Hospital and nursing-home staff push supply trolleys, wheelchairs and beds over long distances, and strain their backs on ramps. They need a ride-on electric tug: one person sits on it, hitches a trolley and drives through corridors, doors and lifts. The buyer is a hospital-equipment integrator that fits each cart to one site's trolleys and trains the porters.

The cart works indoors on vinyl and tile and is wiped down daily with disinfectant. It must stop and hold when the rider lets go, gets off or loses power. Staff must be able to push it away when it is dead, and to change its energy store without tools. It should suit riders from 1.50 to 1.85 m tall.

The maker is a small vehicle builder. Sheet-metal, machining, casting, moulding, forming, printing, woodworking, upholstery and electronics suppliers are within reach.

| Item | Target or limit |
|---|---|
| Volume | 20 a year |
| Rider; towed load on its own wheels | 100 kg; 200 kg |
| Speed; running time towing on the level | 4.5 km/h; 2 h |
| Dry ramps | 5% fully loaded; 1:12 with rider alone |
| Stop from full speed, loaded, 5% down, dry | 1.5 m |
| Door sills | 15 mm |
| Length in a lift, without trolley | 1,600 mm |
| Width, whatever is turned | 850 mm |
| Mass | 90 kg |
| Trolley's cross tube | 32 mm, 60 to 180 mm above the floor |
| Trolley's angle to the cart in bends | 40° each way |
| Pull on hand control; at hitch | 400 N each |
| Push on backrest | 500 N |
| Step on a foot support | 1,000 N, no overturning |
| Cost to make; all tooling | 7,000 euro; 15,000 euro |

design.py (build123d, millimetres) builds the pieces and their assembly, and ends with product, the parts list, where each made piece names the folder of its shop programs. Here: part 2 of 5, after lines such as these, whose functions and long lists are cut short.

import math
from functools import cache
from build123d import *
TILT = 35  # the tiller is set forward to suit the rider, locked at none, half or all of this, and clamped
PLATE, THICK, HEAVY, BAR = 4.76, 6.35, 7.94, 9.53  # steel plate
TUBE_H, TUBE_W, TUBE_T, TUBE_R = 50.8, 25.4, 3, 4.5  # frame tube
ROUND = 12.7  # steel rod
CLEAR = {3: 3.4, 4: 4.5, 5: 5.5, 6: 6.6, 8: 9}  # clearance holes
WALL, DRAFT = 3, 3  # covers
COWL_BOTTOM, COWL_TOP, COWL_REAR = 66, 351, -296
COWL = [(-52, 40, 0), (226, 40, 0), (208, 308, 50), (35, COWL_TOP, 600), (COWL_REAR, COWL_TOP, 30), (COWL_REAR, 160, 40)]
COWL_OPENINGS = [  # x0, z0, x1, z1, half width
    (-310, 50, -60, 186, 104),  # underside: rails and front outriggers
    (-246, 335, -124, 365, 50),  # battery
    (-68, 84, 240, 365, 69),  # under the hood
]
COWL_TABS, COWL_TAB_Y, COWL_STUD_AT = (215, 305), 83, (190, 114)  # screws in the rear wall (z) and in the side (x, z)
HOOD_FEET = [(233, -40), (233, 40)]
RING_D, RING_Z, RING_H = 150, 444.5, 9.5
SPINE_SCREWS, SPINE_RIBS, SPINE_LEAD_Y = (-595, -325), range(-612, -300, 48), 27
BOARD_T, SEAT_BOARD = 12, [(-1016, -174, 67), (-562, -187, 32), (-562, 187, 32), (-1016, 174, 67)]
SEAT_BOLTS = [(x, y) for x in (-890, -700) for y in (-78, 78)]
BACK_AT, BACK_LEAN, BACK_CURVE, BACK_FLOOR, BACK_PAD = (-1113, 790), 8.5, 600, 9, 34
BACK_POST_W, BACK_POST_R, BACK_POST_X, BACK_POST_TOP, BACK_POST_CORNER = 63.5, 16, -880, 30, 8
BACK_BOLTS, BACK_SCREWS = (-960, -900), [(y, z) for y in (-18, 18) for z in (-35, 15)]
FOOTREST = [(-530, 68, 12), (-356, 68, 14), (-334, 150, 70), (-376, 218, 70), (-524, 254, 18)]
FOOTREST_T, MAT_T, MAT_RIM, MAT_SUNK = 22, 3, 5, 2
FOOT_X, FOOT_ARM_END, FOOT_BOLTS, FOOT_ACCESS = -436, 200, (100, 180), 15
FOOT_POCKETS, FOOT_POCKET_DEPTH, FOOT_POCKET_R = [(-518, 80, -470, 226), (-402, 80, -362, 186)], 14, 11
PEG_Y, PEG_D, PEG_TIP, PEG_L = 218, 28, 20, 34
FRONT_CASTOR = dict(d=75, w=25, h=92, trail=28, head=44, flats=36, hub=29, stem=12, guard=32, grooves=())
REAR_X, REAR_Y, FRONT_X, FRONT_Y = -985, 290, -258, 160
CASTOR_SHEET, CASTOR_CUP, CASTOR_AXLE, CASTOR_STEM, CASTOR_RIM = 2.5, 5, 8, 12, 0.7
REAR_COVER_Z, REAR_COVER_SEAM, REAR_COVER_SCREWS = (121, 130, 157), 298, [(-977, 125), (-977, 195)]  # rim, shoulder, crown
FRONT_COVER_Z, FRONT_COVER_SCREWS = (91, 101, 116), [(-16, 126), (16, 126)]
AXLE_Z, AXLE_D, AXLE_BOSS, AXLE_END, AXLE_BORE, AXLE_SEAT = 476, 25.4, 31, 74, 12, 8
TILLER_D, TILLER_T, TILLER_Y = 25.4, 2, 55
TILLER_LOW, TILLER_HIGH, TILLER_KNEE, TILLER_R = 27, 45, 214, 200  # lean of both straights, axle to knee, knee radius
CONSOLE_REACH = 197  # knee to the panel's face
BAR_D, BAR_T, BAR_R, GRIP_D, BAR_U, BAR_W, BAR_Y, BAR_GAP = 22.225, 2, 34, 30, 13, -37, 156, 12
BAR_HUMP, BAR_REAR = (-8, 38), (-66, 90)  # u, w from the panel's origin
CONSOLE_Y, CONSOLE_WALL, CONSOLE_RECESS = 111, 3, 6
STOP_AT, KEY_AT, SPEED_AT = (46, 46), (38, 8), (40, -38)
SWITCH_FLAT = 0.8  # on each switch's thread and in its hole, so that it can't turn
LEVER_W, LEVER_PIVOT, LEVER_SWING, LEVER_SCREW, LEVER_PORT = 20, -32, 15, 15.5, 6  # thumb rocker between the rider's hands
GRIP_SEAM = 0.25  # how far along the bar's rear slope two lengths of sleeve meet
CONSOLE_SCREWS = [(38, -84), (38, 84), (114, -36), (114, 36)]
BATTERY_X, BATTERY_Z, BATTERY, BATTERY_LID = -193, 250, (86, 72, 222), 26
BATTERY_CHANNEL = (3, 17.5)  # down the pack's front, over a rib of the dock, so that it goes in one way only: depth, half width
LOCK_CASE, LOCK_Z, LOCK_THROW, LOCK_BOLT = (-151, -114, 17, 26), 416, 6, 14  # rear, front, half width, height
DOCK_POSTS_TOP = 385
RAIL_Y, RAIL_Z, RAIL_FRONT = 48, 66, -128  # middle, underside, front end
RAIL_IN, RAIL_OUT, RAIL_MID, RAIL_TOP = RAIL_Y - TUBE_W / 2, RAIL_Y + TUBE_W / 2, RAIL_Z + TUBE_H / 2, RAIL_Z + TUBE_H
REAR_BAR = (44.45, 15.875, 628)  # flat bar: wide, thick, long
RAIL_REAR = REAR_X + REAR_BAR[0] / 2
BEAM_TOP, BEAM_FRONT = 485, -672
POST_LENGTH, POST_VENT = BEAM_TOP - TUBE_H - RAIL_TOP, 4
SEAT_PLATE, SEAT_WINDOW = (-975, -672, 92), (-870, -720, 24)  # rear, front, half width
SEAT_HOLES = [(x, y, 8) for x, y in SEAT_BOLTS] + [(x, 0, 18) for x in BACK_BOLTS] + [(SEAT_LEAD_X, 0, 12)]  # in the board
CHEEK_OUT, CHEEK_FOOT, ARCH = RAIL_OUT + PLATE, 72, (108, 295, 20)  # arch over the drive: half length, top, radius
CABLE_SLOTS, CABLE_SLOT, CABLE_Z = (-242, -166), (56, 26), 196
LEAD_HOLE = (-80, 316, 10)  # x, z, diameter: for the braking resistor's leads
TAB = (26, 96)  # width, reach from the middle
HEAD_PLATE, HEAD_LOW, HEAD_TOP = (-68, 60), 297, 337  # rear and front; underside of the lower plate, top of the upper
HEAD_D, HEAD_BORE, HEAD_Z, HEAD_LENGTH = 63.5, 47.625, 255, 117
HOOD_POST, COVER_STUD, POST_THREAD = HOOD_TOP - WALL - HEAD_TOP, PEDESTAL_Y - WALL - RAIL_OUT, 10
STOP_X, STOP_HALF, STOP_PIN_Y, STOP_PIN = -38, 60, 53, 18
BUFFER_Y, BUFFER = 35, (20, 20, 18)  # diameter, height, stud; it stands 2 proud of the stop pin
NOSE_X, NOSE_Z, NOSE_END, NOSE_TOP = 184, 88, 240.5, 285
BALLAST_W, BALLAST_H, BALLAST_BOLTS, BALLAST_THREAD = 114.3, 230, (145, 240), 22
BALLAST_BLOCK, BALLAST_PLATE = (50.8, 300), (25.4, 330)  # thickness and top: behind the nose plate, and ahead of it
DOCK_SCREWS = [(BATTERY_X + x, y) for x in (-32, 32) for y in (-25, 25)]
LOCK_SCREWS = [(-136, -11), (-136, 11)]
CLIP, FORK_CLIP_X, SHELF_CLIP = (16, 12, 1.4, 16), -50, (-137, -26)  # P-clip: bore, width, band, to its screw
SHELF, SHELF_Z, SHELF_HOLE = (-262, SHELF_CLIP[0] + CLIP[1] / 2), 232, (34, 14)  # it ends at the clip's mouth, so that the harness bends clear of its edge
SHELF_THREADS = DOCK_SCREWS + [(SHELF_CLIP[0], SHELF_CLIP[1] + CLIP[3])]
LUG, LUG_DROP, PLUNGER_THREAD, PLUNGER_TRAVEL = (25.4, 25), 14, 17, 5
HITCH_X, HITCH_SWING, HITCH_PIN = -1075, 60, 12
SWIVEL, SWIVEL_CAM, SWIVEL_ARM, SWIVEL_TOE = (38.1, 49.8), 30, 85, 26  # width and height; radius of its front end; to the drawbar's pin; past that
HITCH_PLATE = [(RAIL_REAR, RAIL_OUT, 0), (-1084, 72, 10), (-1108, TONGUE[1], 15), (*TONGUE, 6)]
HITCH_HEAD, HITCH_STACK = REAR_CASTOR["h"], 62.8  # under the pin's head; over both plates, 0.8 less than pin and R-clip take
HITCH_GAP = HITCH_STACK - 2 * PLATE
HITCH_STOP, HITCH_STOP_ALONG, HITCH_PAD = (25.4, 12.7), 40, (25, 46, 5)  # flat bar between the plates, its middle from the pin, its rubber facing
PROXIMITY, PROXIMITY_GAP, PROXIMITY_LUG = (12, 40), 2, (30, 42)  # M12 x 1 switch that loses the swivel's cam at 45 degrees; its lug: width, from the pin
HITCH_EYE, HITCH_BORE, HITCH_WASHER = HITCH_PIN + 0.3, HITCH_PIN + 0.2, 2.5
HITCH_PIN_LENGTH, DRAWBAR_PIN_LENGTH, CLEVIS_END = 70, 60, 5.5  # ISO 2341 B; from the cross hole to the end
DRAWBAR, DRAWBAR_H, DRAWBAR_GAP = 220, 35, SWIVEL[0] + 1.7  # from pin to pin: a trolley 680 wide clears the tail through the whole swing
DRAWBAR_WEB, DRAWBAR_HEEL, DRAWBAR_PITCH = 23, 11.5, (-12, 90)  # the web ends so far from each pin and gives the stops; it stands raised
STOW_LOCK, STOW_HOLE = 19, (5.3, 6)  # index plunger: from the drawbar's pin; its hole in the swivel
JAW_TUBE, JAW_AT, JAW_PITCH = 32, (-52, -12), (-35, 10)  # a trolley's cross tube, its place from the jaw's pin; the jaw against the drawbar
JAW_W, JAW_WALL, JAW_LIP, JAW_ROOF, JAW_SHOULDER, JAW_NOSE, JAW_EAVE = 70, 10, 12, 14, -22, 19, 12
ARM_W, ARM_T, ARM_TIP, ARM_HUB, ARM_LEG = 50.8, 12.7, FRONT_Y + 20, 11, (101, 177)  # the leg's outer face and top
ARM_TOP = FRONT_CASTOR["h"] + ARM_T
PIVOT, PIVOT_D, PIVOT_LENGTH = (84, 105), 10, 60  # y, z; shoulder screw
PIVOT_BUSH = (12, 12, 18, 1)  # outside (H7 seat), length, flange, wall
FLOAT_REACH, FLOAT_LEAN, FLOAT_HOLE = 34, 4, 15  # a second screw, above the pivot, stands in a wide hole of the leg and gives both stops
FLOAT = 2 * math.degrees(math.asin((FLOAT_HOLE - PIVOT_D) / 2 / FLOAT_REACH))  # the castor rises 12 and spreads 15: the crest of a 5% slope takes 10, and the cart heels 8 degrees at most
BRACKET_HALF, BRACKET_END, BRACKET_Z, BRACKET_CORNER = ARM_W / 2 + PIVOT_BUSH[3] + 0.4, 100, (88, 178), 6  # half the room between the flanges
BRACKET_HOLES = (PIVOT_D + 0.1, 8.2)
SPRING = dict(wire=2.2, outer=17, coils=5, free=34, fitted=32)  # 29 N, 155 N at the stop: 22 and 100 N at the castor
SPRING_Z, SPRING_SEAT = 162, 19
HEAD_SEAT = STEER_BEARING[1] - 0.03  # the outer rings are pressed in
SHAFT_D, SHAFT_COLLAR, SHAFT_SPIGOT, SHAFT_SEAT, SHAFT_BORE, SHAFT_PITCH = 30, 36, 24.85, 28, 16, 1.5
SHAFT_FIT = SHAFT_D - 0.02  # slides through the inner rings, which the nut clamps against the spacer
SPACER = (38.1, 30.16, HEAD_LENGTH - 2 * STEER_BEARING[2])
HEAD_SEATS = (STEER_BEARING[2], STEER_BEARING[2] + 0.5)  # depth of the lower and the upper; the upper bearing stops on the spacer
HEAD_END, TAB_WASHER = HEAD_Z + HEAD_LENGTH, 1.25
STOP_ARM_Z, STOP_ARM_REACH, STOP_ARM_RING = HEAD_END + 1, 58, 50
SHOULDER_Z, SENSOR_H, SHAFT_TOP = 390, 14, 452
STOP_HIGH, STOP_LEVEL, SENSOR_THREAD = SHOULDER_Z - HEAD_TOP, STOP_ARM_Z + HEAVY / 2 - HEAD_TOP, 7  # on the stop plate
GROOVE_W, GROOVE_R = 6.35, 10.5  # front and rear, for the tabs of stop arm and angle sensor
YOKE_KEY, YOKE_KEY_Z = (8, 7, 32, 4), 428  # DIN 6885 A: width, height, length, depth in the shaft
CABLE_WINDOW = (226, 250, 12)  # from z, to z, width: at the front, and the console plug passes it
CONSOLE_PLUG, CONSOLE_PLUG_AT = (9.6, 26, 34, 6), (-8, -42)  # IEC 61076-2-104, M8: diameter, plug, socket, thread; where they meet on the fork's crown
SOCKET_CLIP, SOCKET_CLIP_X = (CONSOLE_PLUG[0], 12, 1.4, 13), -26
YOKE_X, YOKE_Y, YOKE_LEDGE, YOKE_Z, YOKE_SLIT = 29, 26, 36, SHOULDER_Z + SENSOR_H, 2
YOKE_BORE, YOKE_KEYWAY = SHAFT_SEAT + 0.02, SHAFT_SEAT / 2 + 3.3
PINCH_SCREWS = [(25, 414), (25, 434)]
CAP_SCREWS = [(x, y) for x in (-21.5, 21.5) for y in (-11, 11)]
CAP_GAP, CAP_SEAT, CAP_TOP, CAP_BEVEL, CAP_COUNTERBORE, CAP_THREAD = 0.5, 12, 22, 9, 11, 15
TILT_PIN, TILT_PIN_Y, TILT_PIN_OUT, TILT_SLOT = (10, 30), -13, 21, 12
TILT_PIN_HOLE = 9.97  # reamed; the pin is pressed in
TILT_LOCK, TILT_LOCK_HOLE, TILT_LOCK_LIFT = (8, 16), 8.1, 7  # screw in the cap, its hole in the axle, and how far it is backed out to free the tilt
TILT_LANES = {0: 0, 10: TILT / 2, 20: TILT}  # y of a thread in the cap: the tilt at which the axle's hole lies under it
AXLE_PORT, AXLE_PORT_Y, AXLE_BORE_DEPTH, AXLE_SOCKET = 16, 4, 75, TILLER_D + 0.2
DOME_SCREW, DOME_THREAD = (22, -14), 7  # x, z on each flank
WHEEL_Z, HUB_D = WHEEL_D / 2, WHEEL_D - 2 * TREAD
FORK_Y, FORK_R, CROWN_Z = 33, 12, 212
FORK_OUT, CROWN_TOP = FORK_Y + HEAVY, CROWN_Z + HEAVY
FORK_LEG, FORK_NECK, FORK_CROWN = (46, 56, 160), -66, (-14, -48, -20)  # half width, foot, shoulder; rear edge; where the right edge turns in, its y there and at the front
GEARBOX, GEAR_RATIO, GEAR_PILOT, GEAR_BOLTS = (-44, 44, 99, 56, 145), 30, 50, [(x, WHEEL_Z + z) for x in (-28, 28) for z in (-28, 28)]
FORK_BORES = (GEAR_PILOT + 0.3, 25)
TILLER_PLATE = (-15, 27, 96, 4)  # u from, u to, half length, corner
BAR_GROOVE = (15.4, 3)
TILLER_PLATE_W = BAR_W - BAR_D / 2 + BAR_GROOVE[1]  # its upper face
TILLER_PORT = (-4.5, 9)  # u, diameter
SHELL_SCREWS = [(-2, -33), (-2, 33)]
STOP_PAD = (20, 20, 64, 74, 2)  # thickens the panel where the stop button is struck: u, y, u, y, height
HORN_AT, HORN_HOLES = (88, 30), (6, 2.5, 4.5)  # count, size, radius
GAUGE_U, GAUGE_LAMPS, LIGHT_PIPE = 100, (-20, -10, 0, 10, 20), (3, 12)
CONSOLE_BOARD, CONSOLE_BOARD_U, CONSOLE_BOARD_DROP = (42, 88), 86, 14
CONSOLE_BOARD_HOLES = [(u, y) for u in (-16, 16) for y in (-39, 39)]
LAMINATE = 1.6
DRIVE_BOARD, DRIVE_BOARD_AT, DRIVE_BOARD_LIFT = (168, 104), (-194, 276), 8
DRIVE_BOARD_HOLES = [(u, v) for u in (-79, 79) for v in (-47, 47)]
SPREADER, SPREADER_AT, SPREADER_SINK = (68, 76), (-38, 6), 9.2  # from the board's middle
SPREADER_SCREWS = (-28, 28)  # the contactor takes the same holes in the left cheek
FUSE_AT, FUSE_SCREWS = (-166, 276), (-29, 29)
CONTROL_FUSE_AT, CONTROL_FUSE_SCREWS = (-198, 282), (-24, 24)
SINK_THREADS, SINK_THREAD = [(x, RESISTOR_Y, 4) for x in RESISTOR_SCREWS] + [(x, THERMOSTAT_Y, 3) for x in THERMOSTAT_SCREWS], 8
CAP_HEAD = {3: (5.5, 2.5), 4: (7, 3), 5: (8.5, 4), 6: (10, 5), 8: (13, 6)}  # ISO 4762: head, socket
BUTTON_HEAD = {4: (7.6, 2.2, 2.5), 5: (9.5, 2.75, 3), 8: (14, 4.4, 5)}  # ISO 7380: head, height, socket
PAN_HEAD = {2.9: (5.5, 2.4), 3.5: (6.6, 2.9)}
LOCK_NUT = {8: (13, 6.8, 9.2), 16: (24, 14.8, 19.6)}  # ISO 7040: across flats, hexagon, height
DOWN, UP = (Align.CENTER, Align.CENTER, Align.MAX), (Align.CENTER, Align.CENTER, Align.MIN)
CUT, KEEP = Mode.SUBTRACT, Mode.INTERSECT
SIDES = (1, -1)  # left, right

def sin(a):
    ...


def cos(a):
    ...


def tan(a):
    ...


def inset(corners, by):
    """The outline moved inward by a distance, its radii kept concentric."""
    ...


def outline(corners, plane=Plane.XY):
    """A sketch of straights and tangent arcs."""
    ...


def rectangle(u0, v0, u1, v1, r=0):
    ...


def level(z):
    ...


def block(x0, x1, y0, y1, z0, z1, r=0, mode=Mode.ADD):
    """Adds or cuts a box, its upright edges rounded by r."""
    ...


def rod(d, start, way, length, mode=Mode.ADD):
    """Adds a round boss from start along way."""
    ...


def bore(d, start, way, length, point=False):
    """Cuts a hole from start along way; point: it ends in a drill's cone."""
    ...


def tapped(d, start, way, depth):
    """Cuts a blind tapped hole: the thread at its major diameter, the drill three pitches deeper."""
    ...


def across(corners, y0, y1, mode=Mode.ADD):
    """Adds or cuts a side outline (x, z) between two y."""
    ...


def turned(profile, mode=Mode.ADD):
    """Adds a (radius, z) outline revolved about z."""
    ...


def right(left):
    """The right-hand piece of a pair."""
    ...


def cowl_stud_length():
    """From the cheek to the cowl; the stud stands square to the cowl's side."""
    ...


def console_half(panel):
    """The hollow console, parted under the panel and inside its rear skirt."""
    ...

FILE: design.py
def make_console_panel():
    with BuildPart() as panel:
        add(console_half(True))
        u0, y0, u1, y1, pad = STOP_PAD
        block(u0, u1, y0, y1, -CONSOLE_WALL - pad, -1, 6)
        for (u, y), d in ((STOP_AT, 16), (KEY_AT, 12), (SPEED_AT, 16)):
            with BuildSketch():
                with Locations((u, y)):
                    Circle(d / 2 + 0.1)
                with Locations((u + d / 2 + 0.1 - SWITCH_FLAT, y)):
                    Rectangle(d, d, align=(Align.MIN, Align.CENTER), mode=CUT)
            extrude(amount=-8, mode=CUT)
        for (u, y), d in (*((at, CLEAR[4] - 0.6) for at in CONSOLE_SCREWS), *(((GAUGE_U, y), LIGHT_PIPE[0] + 0.1) for y in GAUGE_LAMPS)):
            bore(d, (u, y, 1), (0, 0, -1), 8)
        with Locations((*HORN_AT, 1)), PolarLocations(HORN_HOLES[2], HORN_HOLES[0]):
            Hole(HORN_HOLES[1] / 2, CONSOLE_WALL + 2)
        for u, y in CONSOLE_BOARD_HOLES:
            rod(7, (CONSOLE_BOARD_U + u, y, -1), (0, 0, -1), CONSOLE_BOARD_DROP - 1)
            bore(2.3, (CONSOLE_BOARD_U + u, y, -CONSOLE_BOARD_DROP), (0, 0, 1), 10)
    return panel.part


def tiller_path():
    """Start, knee and end of a tiller tube (x, z) from the tilt axis."""
    low, high = Vector(-sin(TILLER_LOW), 0, cos(TILLER_LOW)), Vector(-sin(TILLER_HIGH), 0, cos(TILLER_HIGH))
    return [low * AXLE_SEAT, low * TILLER_KNEE, low * TILLER_KNEE + high * (CONSOLE_REACH + TILLER_PLATE_W - BAR)]


def bar_path(start=BAR_GAP):
    """Corners of the handlebar, in the console's coordinates."""
    half = [(BAR_U, start, BAR_W), (BAR_U, BAR_Y, BAR_W), (BAR_HUMP[0], BAR_Y, BAR_HUMP[1]), (BAR_REAR[0], BAR_Y, BAR_REAR[1])]
    return [Vector(p) for p in half + [(u, -y, w) for u, y, w in half[::-1]]]


def bent_tube(corners, radius, outside, inside):
    with BuildPart() as tube:
        with BuildLine() as path:
            here = corners[0]
            for before, p, after in zip(corners, corners[1:], corners[2:]):
                a, b = (before - p).normalized(), (after - p).normalized()
                reach = radius / tan(a.get_angle(b) / 2)
                Line(here, p + a * reach)
                TangentArc(p + a * reach, here := p + b * reach, tangent=-a)
            Line(here, corners[-1])
        with BuildSketch(Plane(origin=corners[0], z_dir=corners[1] - corners[0])):
            Circle(outside / 2)
            Circle(inside / 2, mode=CUT)
        sweep(path=path.wire())
    return tube.part


def make_tiller_tube():
    return bent_tube(tiller_path(), TILLER_R, TILLER_D, TILLER_D - 2 * TILLER_T)


def make_handlebar():
    """Both ends are welded into the groove of the tiller plate."""
    with BuildPart() as bar:
        add(bent_tube(bar_path(), BAR_R, BAR_D, BAR_D - 2 * BAR_T))
        bore(LEVER_PORT, (BAR_REAR[0], 0, BAR_REAR[1]), (-1, 0, 0), BAR_D)  # for the drive lever's lead
    return bar.part


@cache
def make_left_grip_sleeve():
    """Slit along its length, laid round the painted bar and bonded shut."""
    *corners, hump, rear = bar_path(CONSOLE_Y - CONSOLE_RECESS + 0.5)[:4]
    with BuildPart() as sleeve:
        add(bent_tube([*corners, hump, rear, Vector(rear.X, LEVER_W / 2 + 0.5, rear.Z)], BAR_R, GRIP_D, BAR_D + 0.05))
        with Locations(Plane(origin=hump + (rear - hump) * GRIP_SEAM, z_dir=rear - hump).location):
            Torus(GRIP_D / 2 + 0.3, 1.2, mode=CUT)
    return sleeve.part


def make_right_grip_sleeve():
    return right(make_left_grip_sleeve())


# ---------------------------------------------------------------- frame


def frame_tube(length):
    """Along x from 0, standing on its narrow side."""
    with BuildPart() as tube:
        with BuildSketch(Plane.YZ):
            RectangleRounded(TUBE_W, TUBE_H, TUBE_R)
            RectangleRounded(TUBE_W - 2 * TUBE_T, TUBE_H - 2 * TUBE_T, TUBE_R - TUBE_T, mode=CUT)
        extrude(amount=length)
    return tube.part


def make_rail():
    with BuildPart() as rail:
        add(frame_tube(RAIL_FRONT - RAIL_REAR))
        for x in SPINE_SCREWS:
            bore(5, (x - RAIL_REAR, 0, 0), (0, 1, 0), TUBE_W)
    return rail.part


def make_rail_tie():
    with BuildPart() as tie:
        add(frame_tube(2 * RAIL_IN))
        bore(POST_VENT, (RAIL_IN, 0, 0), (0, 0, -1), TUBE_H)
    return tie.part


def make_seat_post():
    with BuildPart() as post:
        add(frame_tube(POST_LENGTH))
        bore(POST_VENT, (POST_LENGTH / 2, 0, 0), (0, 0, -1), TUBE_H)
    return post.part


def make_seat_beam():
    return frame_tube(BEAM_FRONT - RAIL_REAR)


def make_foot_arm():
    with BuildPart() as arm:
        add(frame_tube(FOOT_ARM_END - RAIL_OUT))
        for y in FOOT_BOLTS:
            bore(CLEAR[8], (y - RAIL_OUT, 0, 0), (0, 1, 0), TUBE_W)
            bore(FOOT_ACCESS, (y - RAIL_OUT, 0, 0), (0, -1, 0), TUBE_W)  # the head passes the lower wall
    return arm.part


def make_rear_outrigger():
    wide, thick, long = REAR_BAR
    with BuildPart() as bar:
        Box(wide, long, thick, align=UP)
        for s in SIDES:
            bore(CASTOR_STEM, (0, s * REAR_Y, 0), (0, 0, 1), thick)
            for x, y in REAR_COVER_SCREWS:
                bore(CLEAR[4], (x - REAR_X, s * y, 0), (0, 0, 1), thick)
    return bar.part


def plate(corners, thickness, holes=(), windows=()):
    """Flat stock on z = 0, with holes (x, y, d) and windows (outlines)."""
    with BuildPart() as flat:
        extrude(outline(corners), amount=thickness, dir=(0, 0, 1))
        for x, y, d in holes:
            bore(d, (x, y, 0), (0, 0, 1), thickness)
        for window in windows:
            extrude(outline(window), amount=thickness, dir=(0, 0, 1), mode=CUT)
    return flat.part


def centred(u, v, width, height, r=0):
    return rectangle(u - width / 2, v - height / 2, u + width / 2, v + height / 2, r)


def make_lock_lug():
    """Hangs from y = 0; tapped M10 x 1 for the index plunger."""
    return plate([(-LUG[0] / 2, -LUG[1], 6), (LUG[0] / 2, -LUG[1], 6), (LUG[0] / 2, 0, 0), (-LUG[0] / 2, 0, 0)], BAR, [(0, -LUG_DROP, 10)])


def make_seat_plate():
    rear, front, half = SEAT_PLATE
    holes = [(x, y, CLEAR[6]) for x, y in SEAT_BOLTS] + [(x, 0, CLEAR[8]) for x in BACK_BOLTS]
    return plate(rectangle(rear, -half, front, half, 12), PLATE, holes, [rectangle(SEAT_WINDOW[0], -SEAT_WINDOW[2], SEAT_WINDOW[1], SEAT_WINDOW[2], 12)])


def cheek_holes():
    """Tapped holes (x, z, thread) for the drive board, its heat spreader or the contactor, and the fuse holders."""
    x, z = DRIVE_BOARD_AT
    holes = [(x + u, z + v, 3) for u, v in DRIVE_BOARD_HOLES] + [(x + SPREADER_AT[0], z + SPREADER_AT[1] + v, 4) for v in SPREADER_SCREWS]
    return holes + [(x, z + v, 4) for (x, z), screws in ((FUSE_AT, FUSE_SCREWS), (CONTROL_FUSE_AT, CONTROL_FUSE_SCREWS)) for v in screws]


def make_cheek():
    """Arches over the drive and follows the cowl; its y is the cart's z."""
    _, toe, brow, crest, nape, _ = inset(COWL, WALL + CHEEK_OUT * tan(DRAFT) + PLATE / cos(DRAFT))
    half, top, r = ARCH
    chin = NOSE_Z + 14
    chin_x = toe[0] + (brow[0] - toe[0]) * (chin - toe[1]) / (brow[1] - toe[1])
    corners = [(nape[0], CHEEK_FOOT, 0), (RAIL_FRONT - 6, CHEEK_FOOT, 0), (-half, RAIL_TOP, 40), (-half, top, r), (half, top, r), (half, 200, 60), (NOSE_X - 16, chin, 10), (chin_x, chin, 10), brow, crest, nape]
    return plate(corners, PLATE, [*cheek_holes(), LEAD_HOLE], [centred(x, CABLE_Z, *CABLE_SLOT, 12) for x in CABLE_SLOTS])


def make_head_plate():
    return plate(rectangle(HEAD_PLATE[0], -RAIL_OUT, HEAD_PLATE[1], RAIL_OUT), PLATE, [(0, 0, HEAD_D + 0.3)])


def head_tube_end(deep):
    """Radius and distance from the end: shoulder, seat, lead-in and outer edge."""
    seat, r = HEAD_SEAT / 2, HEAD_D / 2
    return [(HEAD_BORE / 2, deep), (seat, deep), (seat, 0.8), (seat + 0.8, 0), (r - 0.5, 0), (r, 0.5)]


def make_head_tube():
    """Its seats are bored to size after welding."""
    with BuildPart() as tube:
        turned(head_tube_end(HEAD_SEATS[0]) + [(x, HEAD_LENGTH - z) for x, z in head_tube_end(HEAD_SEATS[1])[::-1]])
    return tube.part


def make_stop_plate():
    """Stands on y = 0; carries the buffers and the angle sensor's ear."""
    with BuildPart() as stop:
        add(plate([(-STOP_HALF, 0, 0), (STOP_HALF, 0, 0), (STOP_HALF, STOP_HIGH, 4), (-STOP_HALF, STOP_HIGH, 4)], THICK, [(s * BUFFER_Y, STOP_LEVEL, 6) for s in SIDES]))
        tapped(3, (0, STOP_HIGH, THICK / 2), (0, -1, 0), SENSOR_THREAD)
    return stop.part


def make_stop_pin():
    with BuildPart() as pin:
        Cylinder(ROUND / 2, STOP_PIN, align=UP)
    return pin.part


def post(length):
    """Rod on z = 0, tapped M5 in its top."""
    with BuildPart() as stud:
        Cylinder(ROUND / 2, length, align=UP)
        tapped(5, (0, 0, length), (0, 0, -1), POST_THREAD)
    return stud.part


def make_hood_post():
    return post(HOOD_POST)


def make_cover_stud():
    return post(COVER_STUD)


def make_cowl_stud():
    return post(cowl_stud_length())


def make_cover_tab():
    """About its screw; the cowl lies on z = PLATE."""
    half, root, tip = TAB[0] / 2, RAIL_OUT - COWL_TAB_Y, TAB[1] - COWL_TAB_Y
    return plate([(-half, root, 0), (half, root, 0), (half, tip, 6), (-half, tip, 6)], PLATE, [(0, 0, 5)])


def make_nose_plate():
    with BuildPart() as nose:
        across([(NOSE_X, NOSE_Z, 2 * PLATE), (NOSE_END, NOSE_Z, 0), (NOSE_END, NOSE_Z + PLATE, 0), (NOSE_X + PLATE, NOSE_Z + PLATE, PLATE), (NOSE_X + PLATE, NOSE_TOP, 0), (NOSE_X, NOSE_TOP, 0)], -RAIL_OUT, RAIL_OUT)
        for z in BALLAST_BOLTS:
            bore(CLEAR[8], (NOSE_X, 0, z), (1, 0, 0), PLATE)
        for x, y in HOOD_FEET:
            bore(CLEAR[5], (x, y, NOSE_Z), (0, 0, 1), PLATE)
    return nose.part


def make_ballast_plate():
    """Loads the drive tyre; about the middle of its top."""
    thick, top = BALLAST_PLATE
    with BuildPart() as ballast:
        Box(thick, BALLAST_W, BALLAST_H, align=DOWN)
        for z in BALLAST_BOLTS:
            bore(CLEAR[8], (thick / 2, 0, z - top), (-1, 0, 0), thick)
    return ballast.part


def make_ballast_block():
    """Loads the drive tyre, and takes the braking resistor's heat; about the middle of its top, which is milled and left bare."""
    thick, top = BALLAST_BLOCK
    with BuildPart() as ballast:
        Box(thick, BALLAST_W, BALLAST_H, align=DOWN)
        for z in BALLAST_BOLTS:
            tapped(8, (thick / 2, 0, z - top), (-1, 0, 0), BALLAST_THREAD)
        for x, y, d in SINK_THREADS:
            tapped(d, (x, y, 0), (0, 0, -1), SINK_THREAD)
    return ballast.part


def make_battery_shelf():
    return plate(rectangle(SHELF[0], -RAIL_OUT, SHELF[1], RAIL_OUT), PLATE, [(x, y, 5) for x, y in SHELF_THREADS], [centred(BATTERY_X, 0, *SHELF_HOLE, 5)])


def above_pivot(lean):
    """y, z of a point on the circle of the float stop."""
    return PIVOT[0] + FLOAT_REACH * sin(lean), PIVOT[1] + FLOAT_REACH * cos(lean)


def make_guide_bracket():
    """An upright channel about the front castor's x, open toward +y; the spring seats on the cheek, in the hole of its web."""
    inner, outer, web = BRACKET_HALF, BRACKET_HALF + PLATE, CHEEK_OUT + PLATE
    low, high = BRACKET_Z
    half = [(outer, CHEEK_OUT, 2 * PLATE), (outer, BRACKET_END, 0), (inner, BRACKET_END, 0), (inner, web, PLATE)]
    with BuildPart() as bracket:
        extrude(outline(half + [(-x, y, r) for x, y, r in half[::-1]], level(low)), amount=high - low, dir=(0, 0, 1))
        fillet(bracket.edges().filter_by(Axis.X).group_by(Axis.Y)[-1], BRACKET_CORNER)
        for y, z in (PIVOT, above_pivot(FLOAT_LEAN)):
            for s, d in zip(SIDES, BRACKET_HOLES):
                bore(d, (0, y, z), (s, 0, 0), outer)
        bore(SPRING_SEAT, (0, CHEEK_OUT, SPRING_Z), (0, 1, 0), PLATE)
    return bracket.part


def hitch_stops():
    """Where the swivel's flanks meet the pads: x runs along the flank, z away from it."""
    middle = Pos(HITCH_X, 0, HITCH_HEAD - HITCH_STACK / 2)
    return [middle * Rot(0, 0, -s * HITCH_SWING) * Pos(-HITCH_STOP_ALONG, s * SWIVEL[0] / 2, 0) * Rot(-s * 90, 0, 0) for s in SIDES]


def make_hitch_plate():
    return plate(HITCH_PLATE + [(x, -y, r) for x, y, r in HITCH_PLATE[::-1]], PLATE, [(HITCH_X, 0, HITCH_EYE)])


def make_hitch_stop():
    with BuildPart() as stop:
        Box(HITCH_STOP[0], HITCH_GAP, HITCH_STOP[1], align=UP)
    return stop.part


def make_hitch_buffer():
    return plate(centred(0, 0, *HITCH_PAD[:2], 2), HITCH_PAD[2])


def make_hitch_sensor_lug():
    """Stands between the hitch plates; tapped M12 x 1."""
    return plate(centred(0, 0, PROXIMITY_LUG[0], HITCH_GAP), THICK, [(0, 0, PROXIMITY[0])])


def stop_face(pitches):
    """The flat that the drawbar's web meets at both ends of a swing: how far its normal rises, and its distance from the pin."""
    low, high = pitches
    half = (high - low) / 2
    return low + half, DRAWBAR_WEB * cos(half) - PLATE / 2 * sin(half)


def swivel_outline():
    """x, z about the hitch pin and the swivel's middle."""
    top, (rise, off) = SWIVEL[1] / 2, stop_face(DRAWBAR_PITCH)
    toe = -SWIVEL_ARM - SWIVEL_TOE
    return [(toe, -top, 3), (SWIVEL_CAM + 0.5, -top, 0), (SWIVEL_CAM + 0.5, top, 0), (-SWIVEL_ARM - (off - top * sin(rise)) / cos(rise), top, 0), (toe, (off - SWIVEL_TOE * cos(rise)) / sin(rise), 3)]


def make_hitch_swivel():
    wide, high = SWIVEL
    with BuildPart() as swivel:
        across(swivel_outline(), -wide / 2, wide / 2)
        with BuildSketch():  # the cam for the hitch sensor
            Rectangle(2 * SWIVEL_CAM, 2 * wide, align=(Align.MIN, Align.CENTER))
            Circle(SWIVEL_CAM, mode=CUT)
        extrude(amount=high, both=True, mode=CUT)
        bore(HITCH_BORE, (0, 0, -high), (0, 0, 1), 2 * high)
        bore(HITCH_BORE, (-SWIVEL_ARM, -wide, 0), (0, 1, 0), 2 * wide)
        bore(STOW_HOLE[0], (-SWIVEL_ARM, wide / 2, -STOW_LOCK), (0, -1, 0), STOW_HOLE[1], point=True)
    return swivel.part


def make_drawbar_side():
    """From its front pin toward -x; the heel is tapped M10 x 1 for the index plunger."""
    with BuildPart() as bar:
        with BuildSketch():
            with Locations(((DRAWBAR_HEEL - DRAWBAR) / 2, 0)):
                SlotCenterToCenter(DRAWBAR + DRAWBAR_HEEL, DRAWBAR_H)
        extrude(amount=THICK)
        for x, d in ((0, HITCH_BORE), (-DRAWBAR, HITCH_BORE), (STOW_LOCK, 10)):
            bore(d, (x, 0, 0), (0, 0, 1), THICK)
    return bar.part


def make_drawbar_web():
    return plate(rectangle(DRAWBAR_WEB - DRAWBAR, -DRAWBAR_GAP / 2, -DRAWBAR_WEB, DRAWBAR_GAP / 2), PLATE)


def jaw_levels():
    """z of the cradle's floor, its lip, and the roof's underside and top."""
    floor = JAW_AT[1] - JAW_TUBE / 2
    roof = floor + JAW_LIP + JAW_TUBE + 1
    return floor, floor + JAW_LIP, roof, roof + JAW_ROOF


def jaw_outline():
    """x, z about its pin. The tube comes in from the rear and drops behind the lip."""
    (floor, lip, roof, top), (rise, off) = jaw_levels(), stop_face(JAW_PITCH)
    x, half = JAW_AT[0], (JAW_TUBE + 1) / 2
    end, foot = x - half - JAW_WALL, floor - JAW_WALL
    nose = [((off - z * sin(rise)) / cos(rise), z, 1) for z in (-JAW_NOSE, JAW_NOSE)]
    cradle = [(x - JAW_EAVE, roof, 2), (x + half, roof, 10), (x + half, floor, JAW_TUBE / 2), (x - half, floor, 10), (x - half, lip, 1), (end, lip, 5)]
    return [(end, foot, 8), (JAW_SHOULDER, foot, 8), *nose, (JAW_SHOULDER, top, 8), (x - JAW_EAVE, top, 3), *cradle]


def make_hitch_jaw():
    """Its screw presses the trolley's tube into the cradle, so that it neither slides nor lifts out."""
    with BuildPart() as jaw:
        across(jaw_outline(), -JAW_W / 2, JAW_W / 2)
        for s in SIDES:  # the shank goes between the drawbar's sides
            block(JAW_SHOULDER, 50, s * SWIVEL[0] / 2, s * JAW_W, -50, 50, mode=CUT)
        bore(HITCH_BORE, (0, -JAW_W, 0), (0, 1, 0), 2 * JAW_W)
        bore(8, (JAW_AT[0], 0, jaw_levels()[2]), (0, 0, 1), JAW_ROOF)
    return jaw.part


# ---------------------------------------------------------------- outriggers, footrests and seat


def arm_outline():
    """y, z of the left outrigger."""
    foot, heel, (back, top) = FRONT_CASTOR["h"], PIVOT[0] - ARM_HUB, ARM_LEG
    return [(heel, foot, 10), (ARM_TIP, foot, 1), (ARM_TIP, ARM_TOP, 1), (back, ARM_TOP, 10), (back, top, 3), (PIVOT[0], top, 3), (heel, PIVOT[1] + 5, 20)]


def make_front_outrigger():
    """About the castor's x."""
    with BuildPart() as arm:
        extrude(outline(arm_outline(), Plane.YZ), amount=ARM_W / 2, both=True)
        for d, centre in ((PIVOT_BUSH[0], PIVOT), (FLOAT_HOLE, above_pivot(FLOAT_LEAN + FLOAT / 2))):
            bore(d, (-ARM_W / 2, *centre), (1, 0, 0), ARM_W)
        chamfer(arm.edges().filter_by(GeomType.CIRCLE).filter_by(lambda e: e.is_closed), PIVOT_BUSH[3])
        bore(SPRING_SEAT, (0, CHEEK_OUT, SPRING_Z), (0, 1, 0), SPRING["fitted"])
        bore(CASTOR_STEM, (0, FRONT_Y, ARM_TOP), (0, 0, -1), ARM_T)
        for x, y in FRONT_COVER_SCREWS:
            bore(CLEAR[4], (x, y, ARM_TOP), (0, 0, -1), ARM_T)
    return arm.part


def ring(outside, inside, length):
    with BuildPart() as tube:
        Cylinder(outside / 2, length, align=UP)
        bore(inside, (0, 0, 0), (0, 0, 1), length)
    return tube.part


def make_castor_spring():
    return ring(SPRING["outer"], SPRING["outer"] - 2 * SPRING["wire"], SPRING["fitted"])


@cache
def make_left_footrest():
    with BuildPart() as rest:
        extrude(outline(FOOTREST), amount=FOOTREST_T, dir=(0, 0, 1))
        extrude(outline(inset(FOOTREST, MAT_RIM), level(FOOTREST_T)), amount=MAT_SUNK, dir=(0, 0, -1), mode=CUT)
        for x0, y0, x1, y1 in FOOT_POCKETS:
            block(x0, x1, y0, y1, 0, FOOT_POCKET_DEPTH, FOOT_POCKET_R, CUT)
        for y in (*FOOT_BOLTS, PEG_Y):
            bore(8, (FOOT_X, y, 0), (0, 0, 1), FOOTREST_T)
    return rest.part


def make_right_footrest():
    return right(make_left_footrest())


def make_foot_mat():
    return plate(inset(FOOTREST, MAT_RIM + 0.5), MAT_T)


def peg_profile():
    return [(CLEAR[8] / 2, 0), (CLEAR[8] / 2, -TUBE_W), (7, -TUBE_W), (7, -PEG_L), (PEG_TIP / 2 - 1, -PEG_L), (PEG_TIP / 2, 1 - PEG_L), (PEG_D / 2, -2), (PEG_D / 2, 0)]


def make_tip_peg():
    """A stub under the footrest's tip that takes the knocks of kerbs and ramps."""
    with BuildPart() as peg:
        turned(peg_profile())
    return peg.part


def make_seat_board():
    return plate(SEAT_BOARD, BOARD_T, SEAT_HOLES)


def back_post_corner():
    """x where the post's front face, carried on, meets the seat plate's underside."""
    return BACK_AT[0] + (BACK_AT[1] - BEAM_TOP) * tan(BACK_LEAN)


def make_backrest_post():
    up, ahead = Vector(-sin(BACK_LEAN), cos(BACK_LEAN)), Vector(cos(BACK_LEAN), sin(BACK_LEAN))
    top = Vector(*BACK_AT) + up * BACK_POST_TOP
    heel = top - ahead * BAR
    corner = back_post_corner()
    with BuildPart() as strap:
        across([(corner - BAR * tan(45 - BACK_LEAN / 2), BEAM_TOP - BAR, BACK_POST_R + BAR), (BACK_POST_X, BEAM_TOP - BAR, 0), (BACK_POST_X, BEAM_TOP, 0), (corner, BEAM_TOP, BACK_POST_R), (top.X, top.Y, 0), (heel.X, heel.Y, 0)], -BACK_POST_W / 2, BACK_POST_W / 2)
        fillet(strap.faces().sort_by(Axis.Z)[-1].edges().sort_by(SortBy.LENGTH)[:2], BACK_POST_CORNER)
        for x in BACK_BOLTS:
            bore(CLEAR[8], (x, 0, BEAM_TOP), (0, 0, -1), BAR)
        for y, z in BACK_SCREWS:
            spot = Vector(*BACK_AT) + up * z
            bore(CLEAR[5], (spot.X, y, spot.Y), (-ahead.X, 0, -ahead.Y), BAR)
    return strap.part


def make_battery_dock():
    long, wide, _ = BATTERY
    x0, x1, y = BATTERY_X - long / 2 - 0.5, BATTERY_X + long / 2 + 0.5, wide / 2 + 0.5
    foot, rim = SHELF_Z + PLATE, COWL_TOP - WALL
    left, _, front, _, half = COWL_OPENINGS[1]
    with BuildPart() as dock:
        block(x0 - WALL, x1 + WALL, -y - WALL, y + WALL, foot, rim, 6)
        block(left - 3, front + 3, -half - 3, half + 3, rim - 7, rim - 4, 3)  # lies under the cowl's opening
        for s in SIDES:  # guide posts
            block(x0 - 7, x0 + 8, s * (y - 6), s * (y + 8), rim - 5, DOCK_POSTS_TOP, 3)
        across([(x1 + 1, rim - 50), (front - 2, rim - 10), (front - 2, LOCK_Z), (x1 + 1, LOCK_Z)], -LOCK_CASE[2], LOCK_CASE[2])  # carries the lock
        block(x1 + 5, front, 4 - LOCK_CASE[2], LOCK_CASE[2] - 4, rim + 3, LOCK_Z - 14, mode=CUT)
        block(x0, x1, -y, y, BATTERY_Z, LOCK_Z, 4, CUT)
        block(x1 - BATTERY_CHANNEL[0], x1 + 2, -LOCK_CASE[2], LOCK_CASE[2], BATTERY_Z, LOCK_Z)  # the rib that keys the pack
        block(BATTERY_X - 22.2, BATTERY_X + 22.2, -10.2, 10.2, foot, foot + 3, mode=CUT)  # for the contact block
        block(BATTERY_X - 18.2, BATTERY_X + 18.2, -6.2, 6.2, foot, BATTERY_Z, mode=CUT)
        for x, v in DOCK_SCREWS:
            bore(CLEAR[5], (x, v, foot), (0, 0, 1), 20)
            bore(10, (x, v, foot + 7), (0, 0, 1), BATTERY_Z - foot - 7)
        for x, v in LOCK_SCREWS:
            bore(5, (x, v, LOCK_Z), (0, 0, -1), 9)
    return dock.part


# ---------------------------------------------------------------- steering and drive


def shaft_outside():
    """Radius and z of the steering shaft, from its foot up: 6006 seats, M30 x 1.5, the yoke's seat."""
    spigot, collar, r, seat = SHAFT_SPIGOT / 2, SHAFT_COLLAR / 2, SHAFT_FIT / 2, SHAFT_SEAT / 2
    return [(spigot - 0.5, CROWN_Z), (spigot, CROWN_Z + 0.5), (spigot, CROWN_TOP), (collar, CROWN_TOP), (collar, HEAD_Z), (r, HEAD_Z), (r, SHOULDER_Z - 0.5), (r - 0.5, SHOULDER_Z), (seat, SHOULDER_Z), (seat, SHAFT_TOP - 1), (seat - 1, SHAFT_TOP)]


def shaft_slots():
    """At the rear (-1) and at the front (1): from z, to z, width and floor of each slot."""
    wide, _, long, deep = YOKE_KEY
    groove = {"groove for the tabs": (STOP_ARM_Z - 4, SHAFT_TOP + 10, GROOVE_W, GROOVE_R)}
    return {-1: {**groove, "keyseat": (YOKE_KEY_Z - long / 2, YOKE_KEY_Z + long / 2, wide, SHAFT_SEAT / 2 - deep)}, 1: {**groove, "cable window": (*CABLE_WINDOW, 4)}}


def make_steering_shaft():
    with BuildPart() as shaft:
        turned(shaft_outside() + [(SHAFT_BORE / 2, SHAFT_TOP), (SHAFT_BORE / 2, CROWN_Z)])
        for s, slots in shaft_slots().items():
            for z0, z1, width, floor in slots.values():
                with BuildSketch(Plane(origin=(s * SHAFT_COLLAR, 0, 0), x_dir=(0, 0, 1), z_dir=(-s, 0, 0))):
                    with Locations(((z0 + z1) / 2, 0)):
                        SlotOverall(z1 - z0, width)
                extrude(amount=SHAFT_COLLAR - floor, mode=CUT)
    return shaft.part


def make_bearing_spacer():
    return ring(*SPACER)

def fork_leg():
    """x, z of the leg, up to where the bend begins. Its front edge runs straight on through the bend, well ahead of the shaft's weld."""
    half, foot, shoulder = FORK_LEG
    return [(-half, foot, 14), (half, foot, 14), (half, CROWN_Z - FORK_R, 0), (FORK_NECK, CROWN_Z - FORK_R, 0), (FORK_NECK, shoulder, 30), (-half, WHEEL_Z + 10, 30)]


def fork_crown():
    """x, y of the crown, from where the bend ends."""
    front, (turn, far, near) = FORK_LEG[0], FORK_CROWN
    return [(FORK_NECK, far, 10), (turn, far, 20), (front, near, 20), (front, FORK_Y - FORK_R, 0), (FORK_NECK, FORK_Y - FORK_R, 0)]


def fork_threads():
    """x, y of the M5 holes for the clips on the crown."""
    return [(FORK_CLIP_X, -CLIP[3]), (SOCKET_CLIP_X, CONSOLE_PLUG_AT[1] + SOCKET_CLIP[3])]


def make_fork():
    rear, front = FORK_NECK, FORK_LEG[0]
    with BuildPart() as fork:
        across(fork_leg(), FORK_Y, FORK_OUT)
        extrude(outline(fork_crown(), level(CROWN_Z)), amount=HEAVY, dir=(0, 0, 1))
        with BuildSketch(Plane.YZ.offset(rear)):
            with Locations((FORK_Y - FORK_R, CROWN_Z - FORK_R)):
                Circle(FORK_R + HEAVY)
                Circle(FORK_R, mode=CUT)
                Rectangle(50, 50, align=Align.MIN, mode=KEEP)
        extrude(amount=front - rear)
        for x, z, d in [(0, WHEEL_Z, FORK_BORES[0])] + [(x, z, CLEAR[8]) for x, z in GEAR_BOLTS]:
            bore(d, (x, FORK_Y, z), (0, 1, 0), HEAVY)
        for x, y, d in [(0, 0, FORK_BORES[1])] + [(x, y, 5) for x, y in fork_threads()]:
            bore(d, (x, y, CROWN_Z), (0, 0, 1), HEAVY)
    return fork.part


def make_stop_arm():
    half = -STOP_X - STOP_PIN
    with BuildPart() as arm:
        with BuildSketch():
            Circle(STOP_ARM_RING / 2)
            add(outline([(0, -half, 0), (STOP_ARM_REACH, -half, 2), (STOP_ARM_REACH, half, 2), (0, half, 0)]))
            Circle(SHAFT_D / 2 + 0.15, mode=CUT)
            with PolarLocations(GROOVE_R + 0.2, 2):  # the tabs that run in the shaft's grooves
                Rectangle(SHAFT_D / 2 - GROOVE_R + 2, GROOVE_W - 0.2, align=(Align.MIN, Align.CENTER))
        extrude(amount=HEAVY)
    return arm.part


def make_yoke():
    """About the tilt axis: clamped on the steering shaft, with the saddle of the tilt axle on top."""
    foot, ledge = YOKE_Z - AXLE_Z, RING_Z - AXLE_Z
    with BuildPart() as yoke:
        block(-YOKE_LEDGE, YOKE_LEDGE, -YOKE_Y, YOKE_Y, foot, ledge)
        block(-YOKE_X, YOKE_X, -YOKE_Y, YOKE_Y, ledge, 0)
        bore(YOKE_BORE, (0, 0, foot), (0, 0, 1), -foot)
        chamfer(yoke.edges().filter_by(GeomType.CIRCLE).sort_by(Axis.Z)[0], 0.5)
        bore(AXLE_D, (0, -YOKE_Y, 0), (0, 1, 0), 2 * YOKE_Y)
        block(-YOKE_KEYWAY, 0, -YOKE_KEY[0] / 2, YOKE_KEY[0] / 2, foot, 0, mode=CUT)
        block(0, YOKE_LEDGE, -YOKE_SLIT / 2, YOKE_SLIT / 2, foot, 0, mode=CUT)
        for x, z in PINCH_SCREWS:
            bore(CLEAR[6], (x, 0, z - AXLE_Z), (0, 1, 0), YOKE_Y)
            bore(6, (x, 0, z - AXLE_Z), (0, -1, 0), YOKE_Y)
        for x, y in CAP_SCREWS:
            tapped(6, (x, y, 0), (0, 0, -1), CAP_THREAD)
        for s in SIDES:
            tapped(4, (DOME_SCREW[0], s * YOKE_Y, DOME_SCREW[1]), (0, -s, 0), DOME_THREAD)
    return yoke.part


def tilt_slot():
    """x of the slot's ends: the pin's rim meets them with the tiller back and forward."""
    rim, r = TILT_PIN_OUT - 0.5, TILT_PIN[0] / 2
    return -rim * sin(TILLER_LOW) - r * cos(TILLER_LOW), rim * sin(TILT - TILLER_LOW) + r * cos(TILT - TILLER_LOW)


def cap_outline():
    return [(-YOKE_X, CAP_GAP), (YOKE_X, CAP_GAP), (YOKE_X, CAP_TOP - CAP_BEVEL), (YOKE_X - CAP_BEVEL, CAP_TOP), (CAP_BEVEL - YOKE_X, CAP_TOP), (-YOKE_X, CAP_TOP - CAP_BEVEL)]


def make_yoke_cap():
    rear, front = tilt_slot()
    with BuildPart() as cap:
        across(cap_outline(), -YOKE_Y, YOKE_Y)
        bore(AXLE_D, (0, -YOKE_Y, 0), (0, 1, 0), 2 * YOKE_Y)
        with BuildSketch():
            with Locations(((rear + front) / 2, TILT_PIN_Y)):
                SlotOverall(front - rear, TILT_SLOT)
        extrude(amount=CAP_TOP, mode=CUT)
        for x, y in CAP_SCREWS:
            bore(CLEAR[6], (x, y, 0), (0, 0, 1), CAP_TOP)
            bore(CAP_COUNTERBORE, (x, y, CAP_SEAT), (0, 0, 1), CAP_TOP)
        for y in TILT_LANES:
            bore(TILT_LOCK[0], (0, y, 0), (0, 0, 1), CAP_TOP)
    return cap.part


def axle_outside():
    """Radius and place along the tilt axle."""
    half = [(AXLE_D / 2, YOKE_Y + 0.3), (AXLE_BOSS / 2, YOKE_Y + 0.3), (AXLE_BOSS / 2, AXLE_END - 1.5), (AXLE_BOSS / 2 - 1.5, AXLE_END)]
    return [(r, -z) for r, z in half[::-1]] + half


def tilt_lock_holes():
    """Mouth, direction and depth of the axle's holes for the lock screw."""
    outward = {y: Vector(cos(TILLER_LOW - tilt), sin(TILLER_LOW - tilt)) for y, tilt in TILT_LANES.items()}
    return [(out * (AXLE_D / 2) + Vector(0, 0, y), -out, AXLE_D / 2 - CAP_TOP + TILT_LOCK[1] + 2) for y, out in outward.items()]


def make_tilt_axle():
    """Its z runs to the rider's left; tubes and stop pin stand along +x."""
    with BuildPart() as axle:
        turned([(0, -AXLE_END), *axle_outside(), (0, AXLE_END)])
        bore(AXLE_BORE, (0, 0, AXLE_END), (0, 0, -1), AXLE_BORE_DEPTH, point=True)
        for s in SIDES:
            bore(AXLE_SOCKET, (AXLE_SEAT, 0, s * TILLER_Y), (1, 0, 0), AXLE_BOSS)
        bore(AXLE_PORT, (0, 0, TILLER_Y), (1, 0, 0), AXLE_BOSS)
        bore(AXLE_PORT, (0, 0, AXLE_PORT_Y), (-1, 0, 0), AXLE_BOSS)
        bore(TILT_PIN_HOLE, (-AXLE_BOSS, 0, TILT_PIN_Y), (1, 0, 0), 2 * AXLE_BOSS)
        for mouth, inward, depth in tilt_lock_holes():
            bore(TILT_LOCK_HOLE, mouth - inward, inward, depth + 1, point=True)
    return axle.part


def make_tiller_plate():
    """In the console's x and y, its upper face on z = 0."""
    u0, u1, half, corner = TILLER_PLATE
    with BuildPart() as seat:
        block(u0, u1, -half, half, -BAR, 0, corner)
        block(BAR_U - BAR_GROOVE[0] / 2, BAR_U + BAR_GROOVE[0] / 2, -half, half, -BAR_GROOVE[1], 0, mode=CUT)
        for u, y, d in [(u, y, 5) for u, y in SHELL_SCREWS] + [(TILLER_PORT[0], TILLER_Y, TILLER_PORT[1])]:
            bore(d, (u, y, 0), (0, 0, -1), BAR)
    return seat.part


# ---------------------------------------------------------------- boards


def make_drive_board():
    return plate(centred(0, 0, *DRIVE_BOARD, 3), LAMINATE, [(u, v, 3.2) for u, v in DRIVE_BOARD_HOLES])


def make_console_board():
    return plate(centred(0, 0, *CONSOLE_BOARD, 2), LAMINATE, [(u, y, 3.2) for u, y in CONSOLE_BOARD_HOLES])


def make_heat_spreader():
    with BuildPart() as spreader:
        add(plate(centred(0, 0, *SPREADER, 4), THICK))
        with Locations(*[(0, v, THICK) for v in SPREADER_SCREWS]):
            CounterSinkHole(CLEAR[4] / 2, SPREADER_SINK / 2, counter_sink_angle=90)
    return spreader.part


# ---------------------------------------------------------------- standard parts


def hexagon(flats, z0, z1, mode=Mode.ADD):
    with BuildSketch(level(z0)) as sketch:
        RegularPolygon(flats / 2, 6, major_radius=False)
    extrude(sketch.sketch, amount=z1 - z0, dir=(0, 0, 1), mode=mode)


def shank(d, length):
    return [(0, -length), (0.39 * d, -length), (d / 2, 0.11 * d - length), (d / 2, 0)]


def make_cap_screw(d, length):
    head, socket = CAP_HEAD[d]
    with BuildPart() as screw:
        turned(shank(d, length) + [(head / 2, 0), (head / 2, 0.9 * d), (head / 2 - 0.1 * d, d), (0, d)])
        hexagon(socket, 0.45 * d, d, CUT)
    return screw.part


def make_button_screw(d, length):
    head, high, socket = BUTTON_HEAD[d]
    with BuildPart() as screw:
        turned(shank(d, length) + [(head / 2, 0), (head / 2, 0.15 * high), (0.38 * head, high, 0.3 * head), (0, high)])
        hexagon(socket, 0.4 * high, high, CUT)
    return screw.part


def make_countersunk_screw(d, length):
    with BuildPart() as screw:
        turned(shank(d, length)[:3] + [(d / 2, -0.62 * d), (1.12 * d, 0), (0, 0)])
        hexagon(0.625 * d, -0.45 * d, 0, CUT)
    return screw.part


def make_tapping_screw(d, length):
    head, high = PAN_HEAD[d]
    with BuildPart() as screw:
        turned([(0, -length), (0.1 * d, -length), (d / 2, 0.8 * d - length), (d / 2, 0), (head / 2, 0), (head / 2, high, 1), (0, high)])
        with Locations((0, 0, high)):
            for turn in (0, 90):
                Box(d, 0.7, high, rotation=(0, 0, turn), mode=CUT)
    return screw.part


def make_lock_nut(d):
    flats, hexagon_high, high = LOCK_NUT[d]
    with BuildPart() as nut:
        hexagon(flats, 0, hexagon_high)
        Cylinder(0.45 * flats, high, align=UP)
        bore(d, (0, 0, 0), (0, 0, 1), high)
    return nut.part


def make_flange_nut():
    """M8, DIN 6923."""
    with BuildPart() as nut:
        hexagon(13, 0, 8)
        turned([(0, 0), (8.95, 0), (8.95, 1.2), (6.4, 2.3), (0, 2.3)])
        bore(8, (0, 0, 0), (0, 0, 1), 8)
    return nut.part


def make_panel_nut(d, flats, high):
    with BuildPart() as nut:
        hexagon(flats, 0, high)
        bore(d, (0, 0, 0), (0, 0, 1), high)
    return nut.part


def make_insert(d, length):
    with BuildPart() as insert:
        Cylinder((d + 1) / 2, length, align=DOWN)
        bore(d, (0, 0, 0), (0, 0, -1), length)
    return insert.part


def make_key(wide, high, long):
    with BuildPart() as key:
        with BuildSketch():
            SlotOverall(long, wide)
        extrude(amount=high)
    return key.part


def make_tee_nut():
    with BuildPart() as nut:
        turned([(3, -10.7), (3.85, -10.7), (3.85, 0), (9.5, 0), (9.5, 1.3), (3, 1.3)])
    return nut.part


def make_bearing_inner(size):
    bore_d, outside, wide = size
    return ring(bore_d + 0.32 * (outside - bore_d), bore_d, wide)


def make_bearing_outer(size):
    """With its balls and seals."""
    bore_d, outside, wide = size
    lip, land, r = (bore_d + 0.32 * (outside - bore_d)) / 2 + 0.3, outside / 2 - 0.14 * (outside - bore_d), outside / 2
    end = [(lip, 0.5), (land, 0.5), (land, 0), (r - 0.6, 0), (r, 0.6)]
    with BuildPart() as race:
        turned(end + [(x, wide - z) for x, z in end[::-1]])
    return race.part


def make_shaft_nut():
    """KM6."""
    with BuildPart() as nut:
        turned([(SHAFT_D / 2, 0), (19, 0), (22.5, 2), (22.5, 7), (SHAFT_D / 2, 7)])
        with PolarLocations(22.5, 4):
            Box(4, 5, 20, mode=CUT)
    return nut.part


def make_tab_washer():
    """MB6: its tongue lies in the shaft's groove, and one tooth is bent up into a slot of the nut."""
    with BuildPart() as washer:
        with BuildSketch():
            Circle(19)
            with PolarLocations(20, 12):
                Rectangle(3.7, 4.6)
            Circle(SHAFT_D / 2, mode=CUT)
            add(outline(rectangle(-SHAFT_D / 2 - 1, -2.5, -12.5, 2.5)))
        extrude(amount=TAB_WASHER)
        block(21.85 - TAB_WASHER, 21.85, -2.3, 2.3, 0, 5)
    return washer.part


def make_tilt_pin():
    d, length = TILT_PIN[0] + 0.01, TILT_PIN[1]  # m6
    with BuildPart() as pin:
        turned([(0, 0), (d / 2 - 0.5, 0), (d / 2, 2), (d / 2, length - 0.5), (d / 2 - 0.5, length), (0, length)])
    return pin.part


def make_axle_plug():
    r = AXLE_BORE / 2
    with BuildPart() as plug:
        turned([(r - 1.5, -8), (r - 0.3, -8), (r + 0.2, -6.5), (r + 0.2, 0), (7.75, 0), (7.75, 1.5, 1), (0, 1.5), (0, 0), (r - 1.5, 0)])
    return plug.part


def make_cable_bush():
    """Lines the port in the tiller plate; its collar lies on z = 0."""
    r = TILLER_PORT[1] / 2
    with BuildPart() as bush:
        turned([(r - 1, -BAR), (r - 0.2, -BAR), (r + 0.2, 1 - BAR), (r + 0.2, 0), (r + 1.2, 0), (r + 1.2, 1), (r - 0.5, 1), (r - 1, 0)])
    return bush.part


def make_lever_bush():
    """Lines the hole in the handlebar; z runs outward from the tube's axis."""
    r, inner, outer = LEVER_PORT / 2, BAR_D / 2 - BAR_T - 1.5, BAR_D / 2 - 0.5
    with BuildPart() as bush:
        turned([(r - 1, inner), (r - 0.2, inner), (r + 0.15, inner + 0.6), (r + 0.15, outer), (r - 1, outer)])
    return bush.part


def make_guide_screw():
    """Shoulder screw, ISO 7379; its shoulder seats on z = 0."""
    r, top = PIVOT_D / 2 - 0.02, PIVOT_LENGTH + 7
    with BuildPart() as screw:
        turned(shank(8, 13)[:3] + [(4, -2.8), (3.1, -2.8), (3.1, 0), (r - 0.3, 0), (r, 0.3), (r, PIVOT_LENGTH), (8, PIVOT_LENGTH), (8, top - 0.6), (7.4, top), (0, top)])
        hexagon(5, top - 4.2, top, CUT)
    return screw.part


def make_pivot_bush():
    """Its flange seats on z = 0."""
    outside, length, flange, wall = PIVOT_BUSH
    with BuildPart() as bush:
        turned([(PIVOT_D / 2, wall - length), (outside / 2 - 0.2, wall - length), (outside / 2, wall - length + 0.6), (outside / 2, 0), (flange / 2, 0), (flange / 2, wall), (PIVOT_D / 2, wall, 0.9)])
    return bush.part


def make_buffer_stud():
    with BuildPart() as stud:
        turned([(0, -1.5), (BUFFER[0] / 2 - 1, -1.5), (BUFFER[0] / 2 - 1, 0), (3, 0), (3, BUFFER[2] - 0.6), (2.4, BUFFER[2]), (0, BUFFER[2])])
    return stud.part


def make_buffer():
    r = BUFFER[0] / 2
    with BuildPart() as rubber:
        turned([(0, -BUFFER[1]), (0.84 * r, -BUFFER[1], 1.2), (r, 0), (r - 1, 0), (r - 1, -1.5), (0, -1.5)])
    return rubber.part


def make_clevis_pin(length):
    """ISO 2341 B."""
    r = HITCH_PIN / 2
    with BuildPart() as pin:
        turned([(0, -length), (r - 1.2, -length), (r, 3 - length), (r, 0), (10, 0), (10, 2.4), (8.4, 4), (0, 4)])
        bore(3.2, (-HITCH_PIN, 0, CLEVIS_END - length), (1, 0, 0), 2 * HITCH_PIN)
    return pin.part


def make_r_clip():
    d, long = 2.5, 45
    grip, loop, bend, y = (HITCH_PIN + d) / 2 + 0.05, 2.4 * d, 2 * d, 3.2 * d
    x = math.sqrt((grip + bend) ** 2 - y**2)
    back = -x - math.sqrt((bend + loop) ** 2 - (y - loop) ** 2)
    f, g, tip = loop / (loop + bend), grip / (grip + bend), long + back - loop - d / 2
    with BuildPart() as clip:
        with BuildLine() as wire:
            Line((tip, 0), (back, 0))
            arc = TangentArc((back, 0), (back + f * (-x - back), loop + f * (y - loop)), tangent=(-1, 0))
            for end in ((-g * x, g * y), (g * x, g * y), (x + 0.77 * bend, y - 0.64 * bend)):
                arc = TangentArc(arc @ 1, end, tangent=arc % 1)
        with BuildSketch(Plane((tip, 0, 0), z_dir=(-1, 0, 0))):
            Circle(d / 2)
        sweep(path=wire.line)
    return clip.part
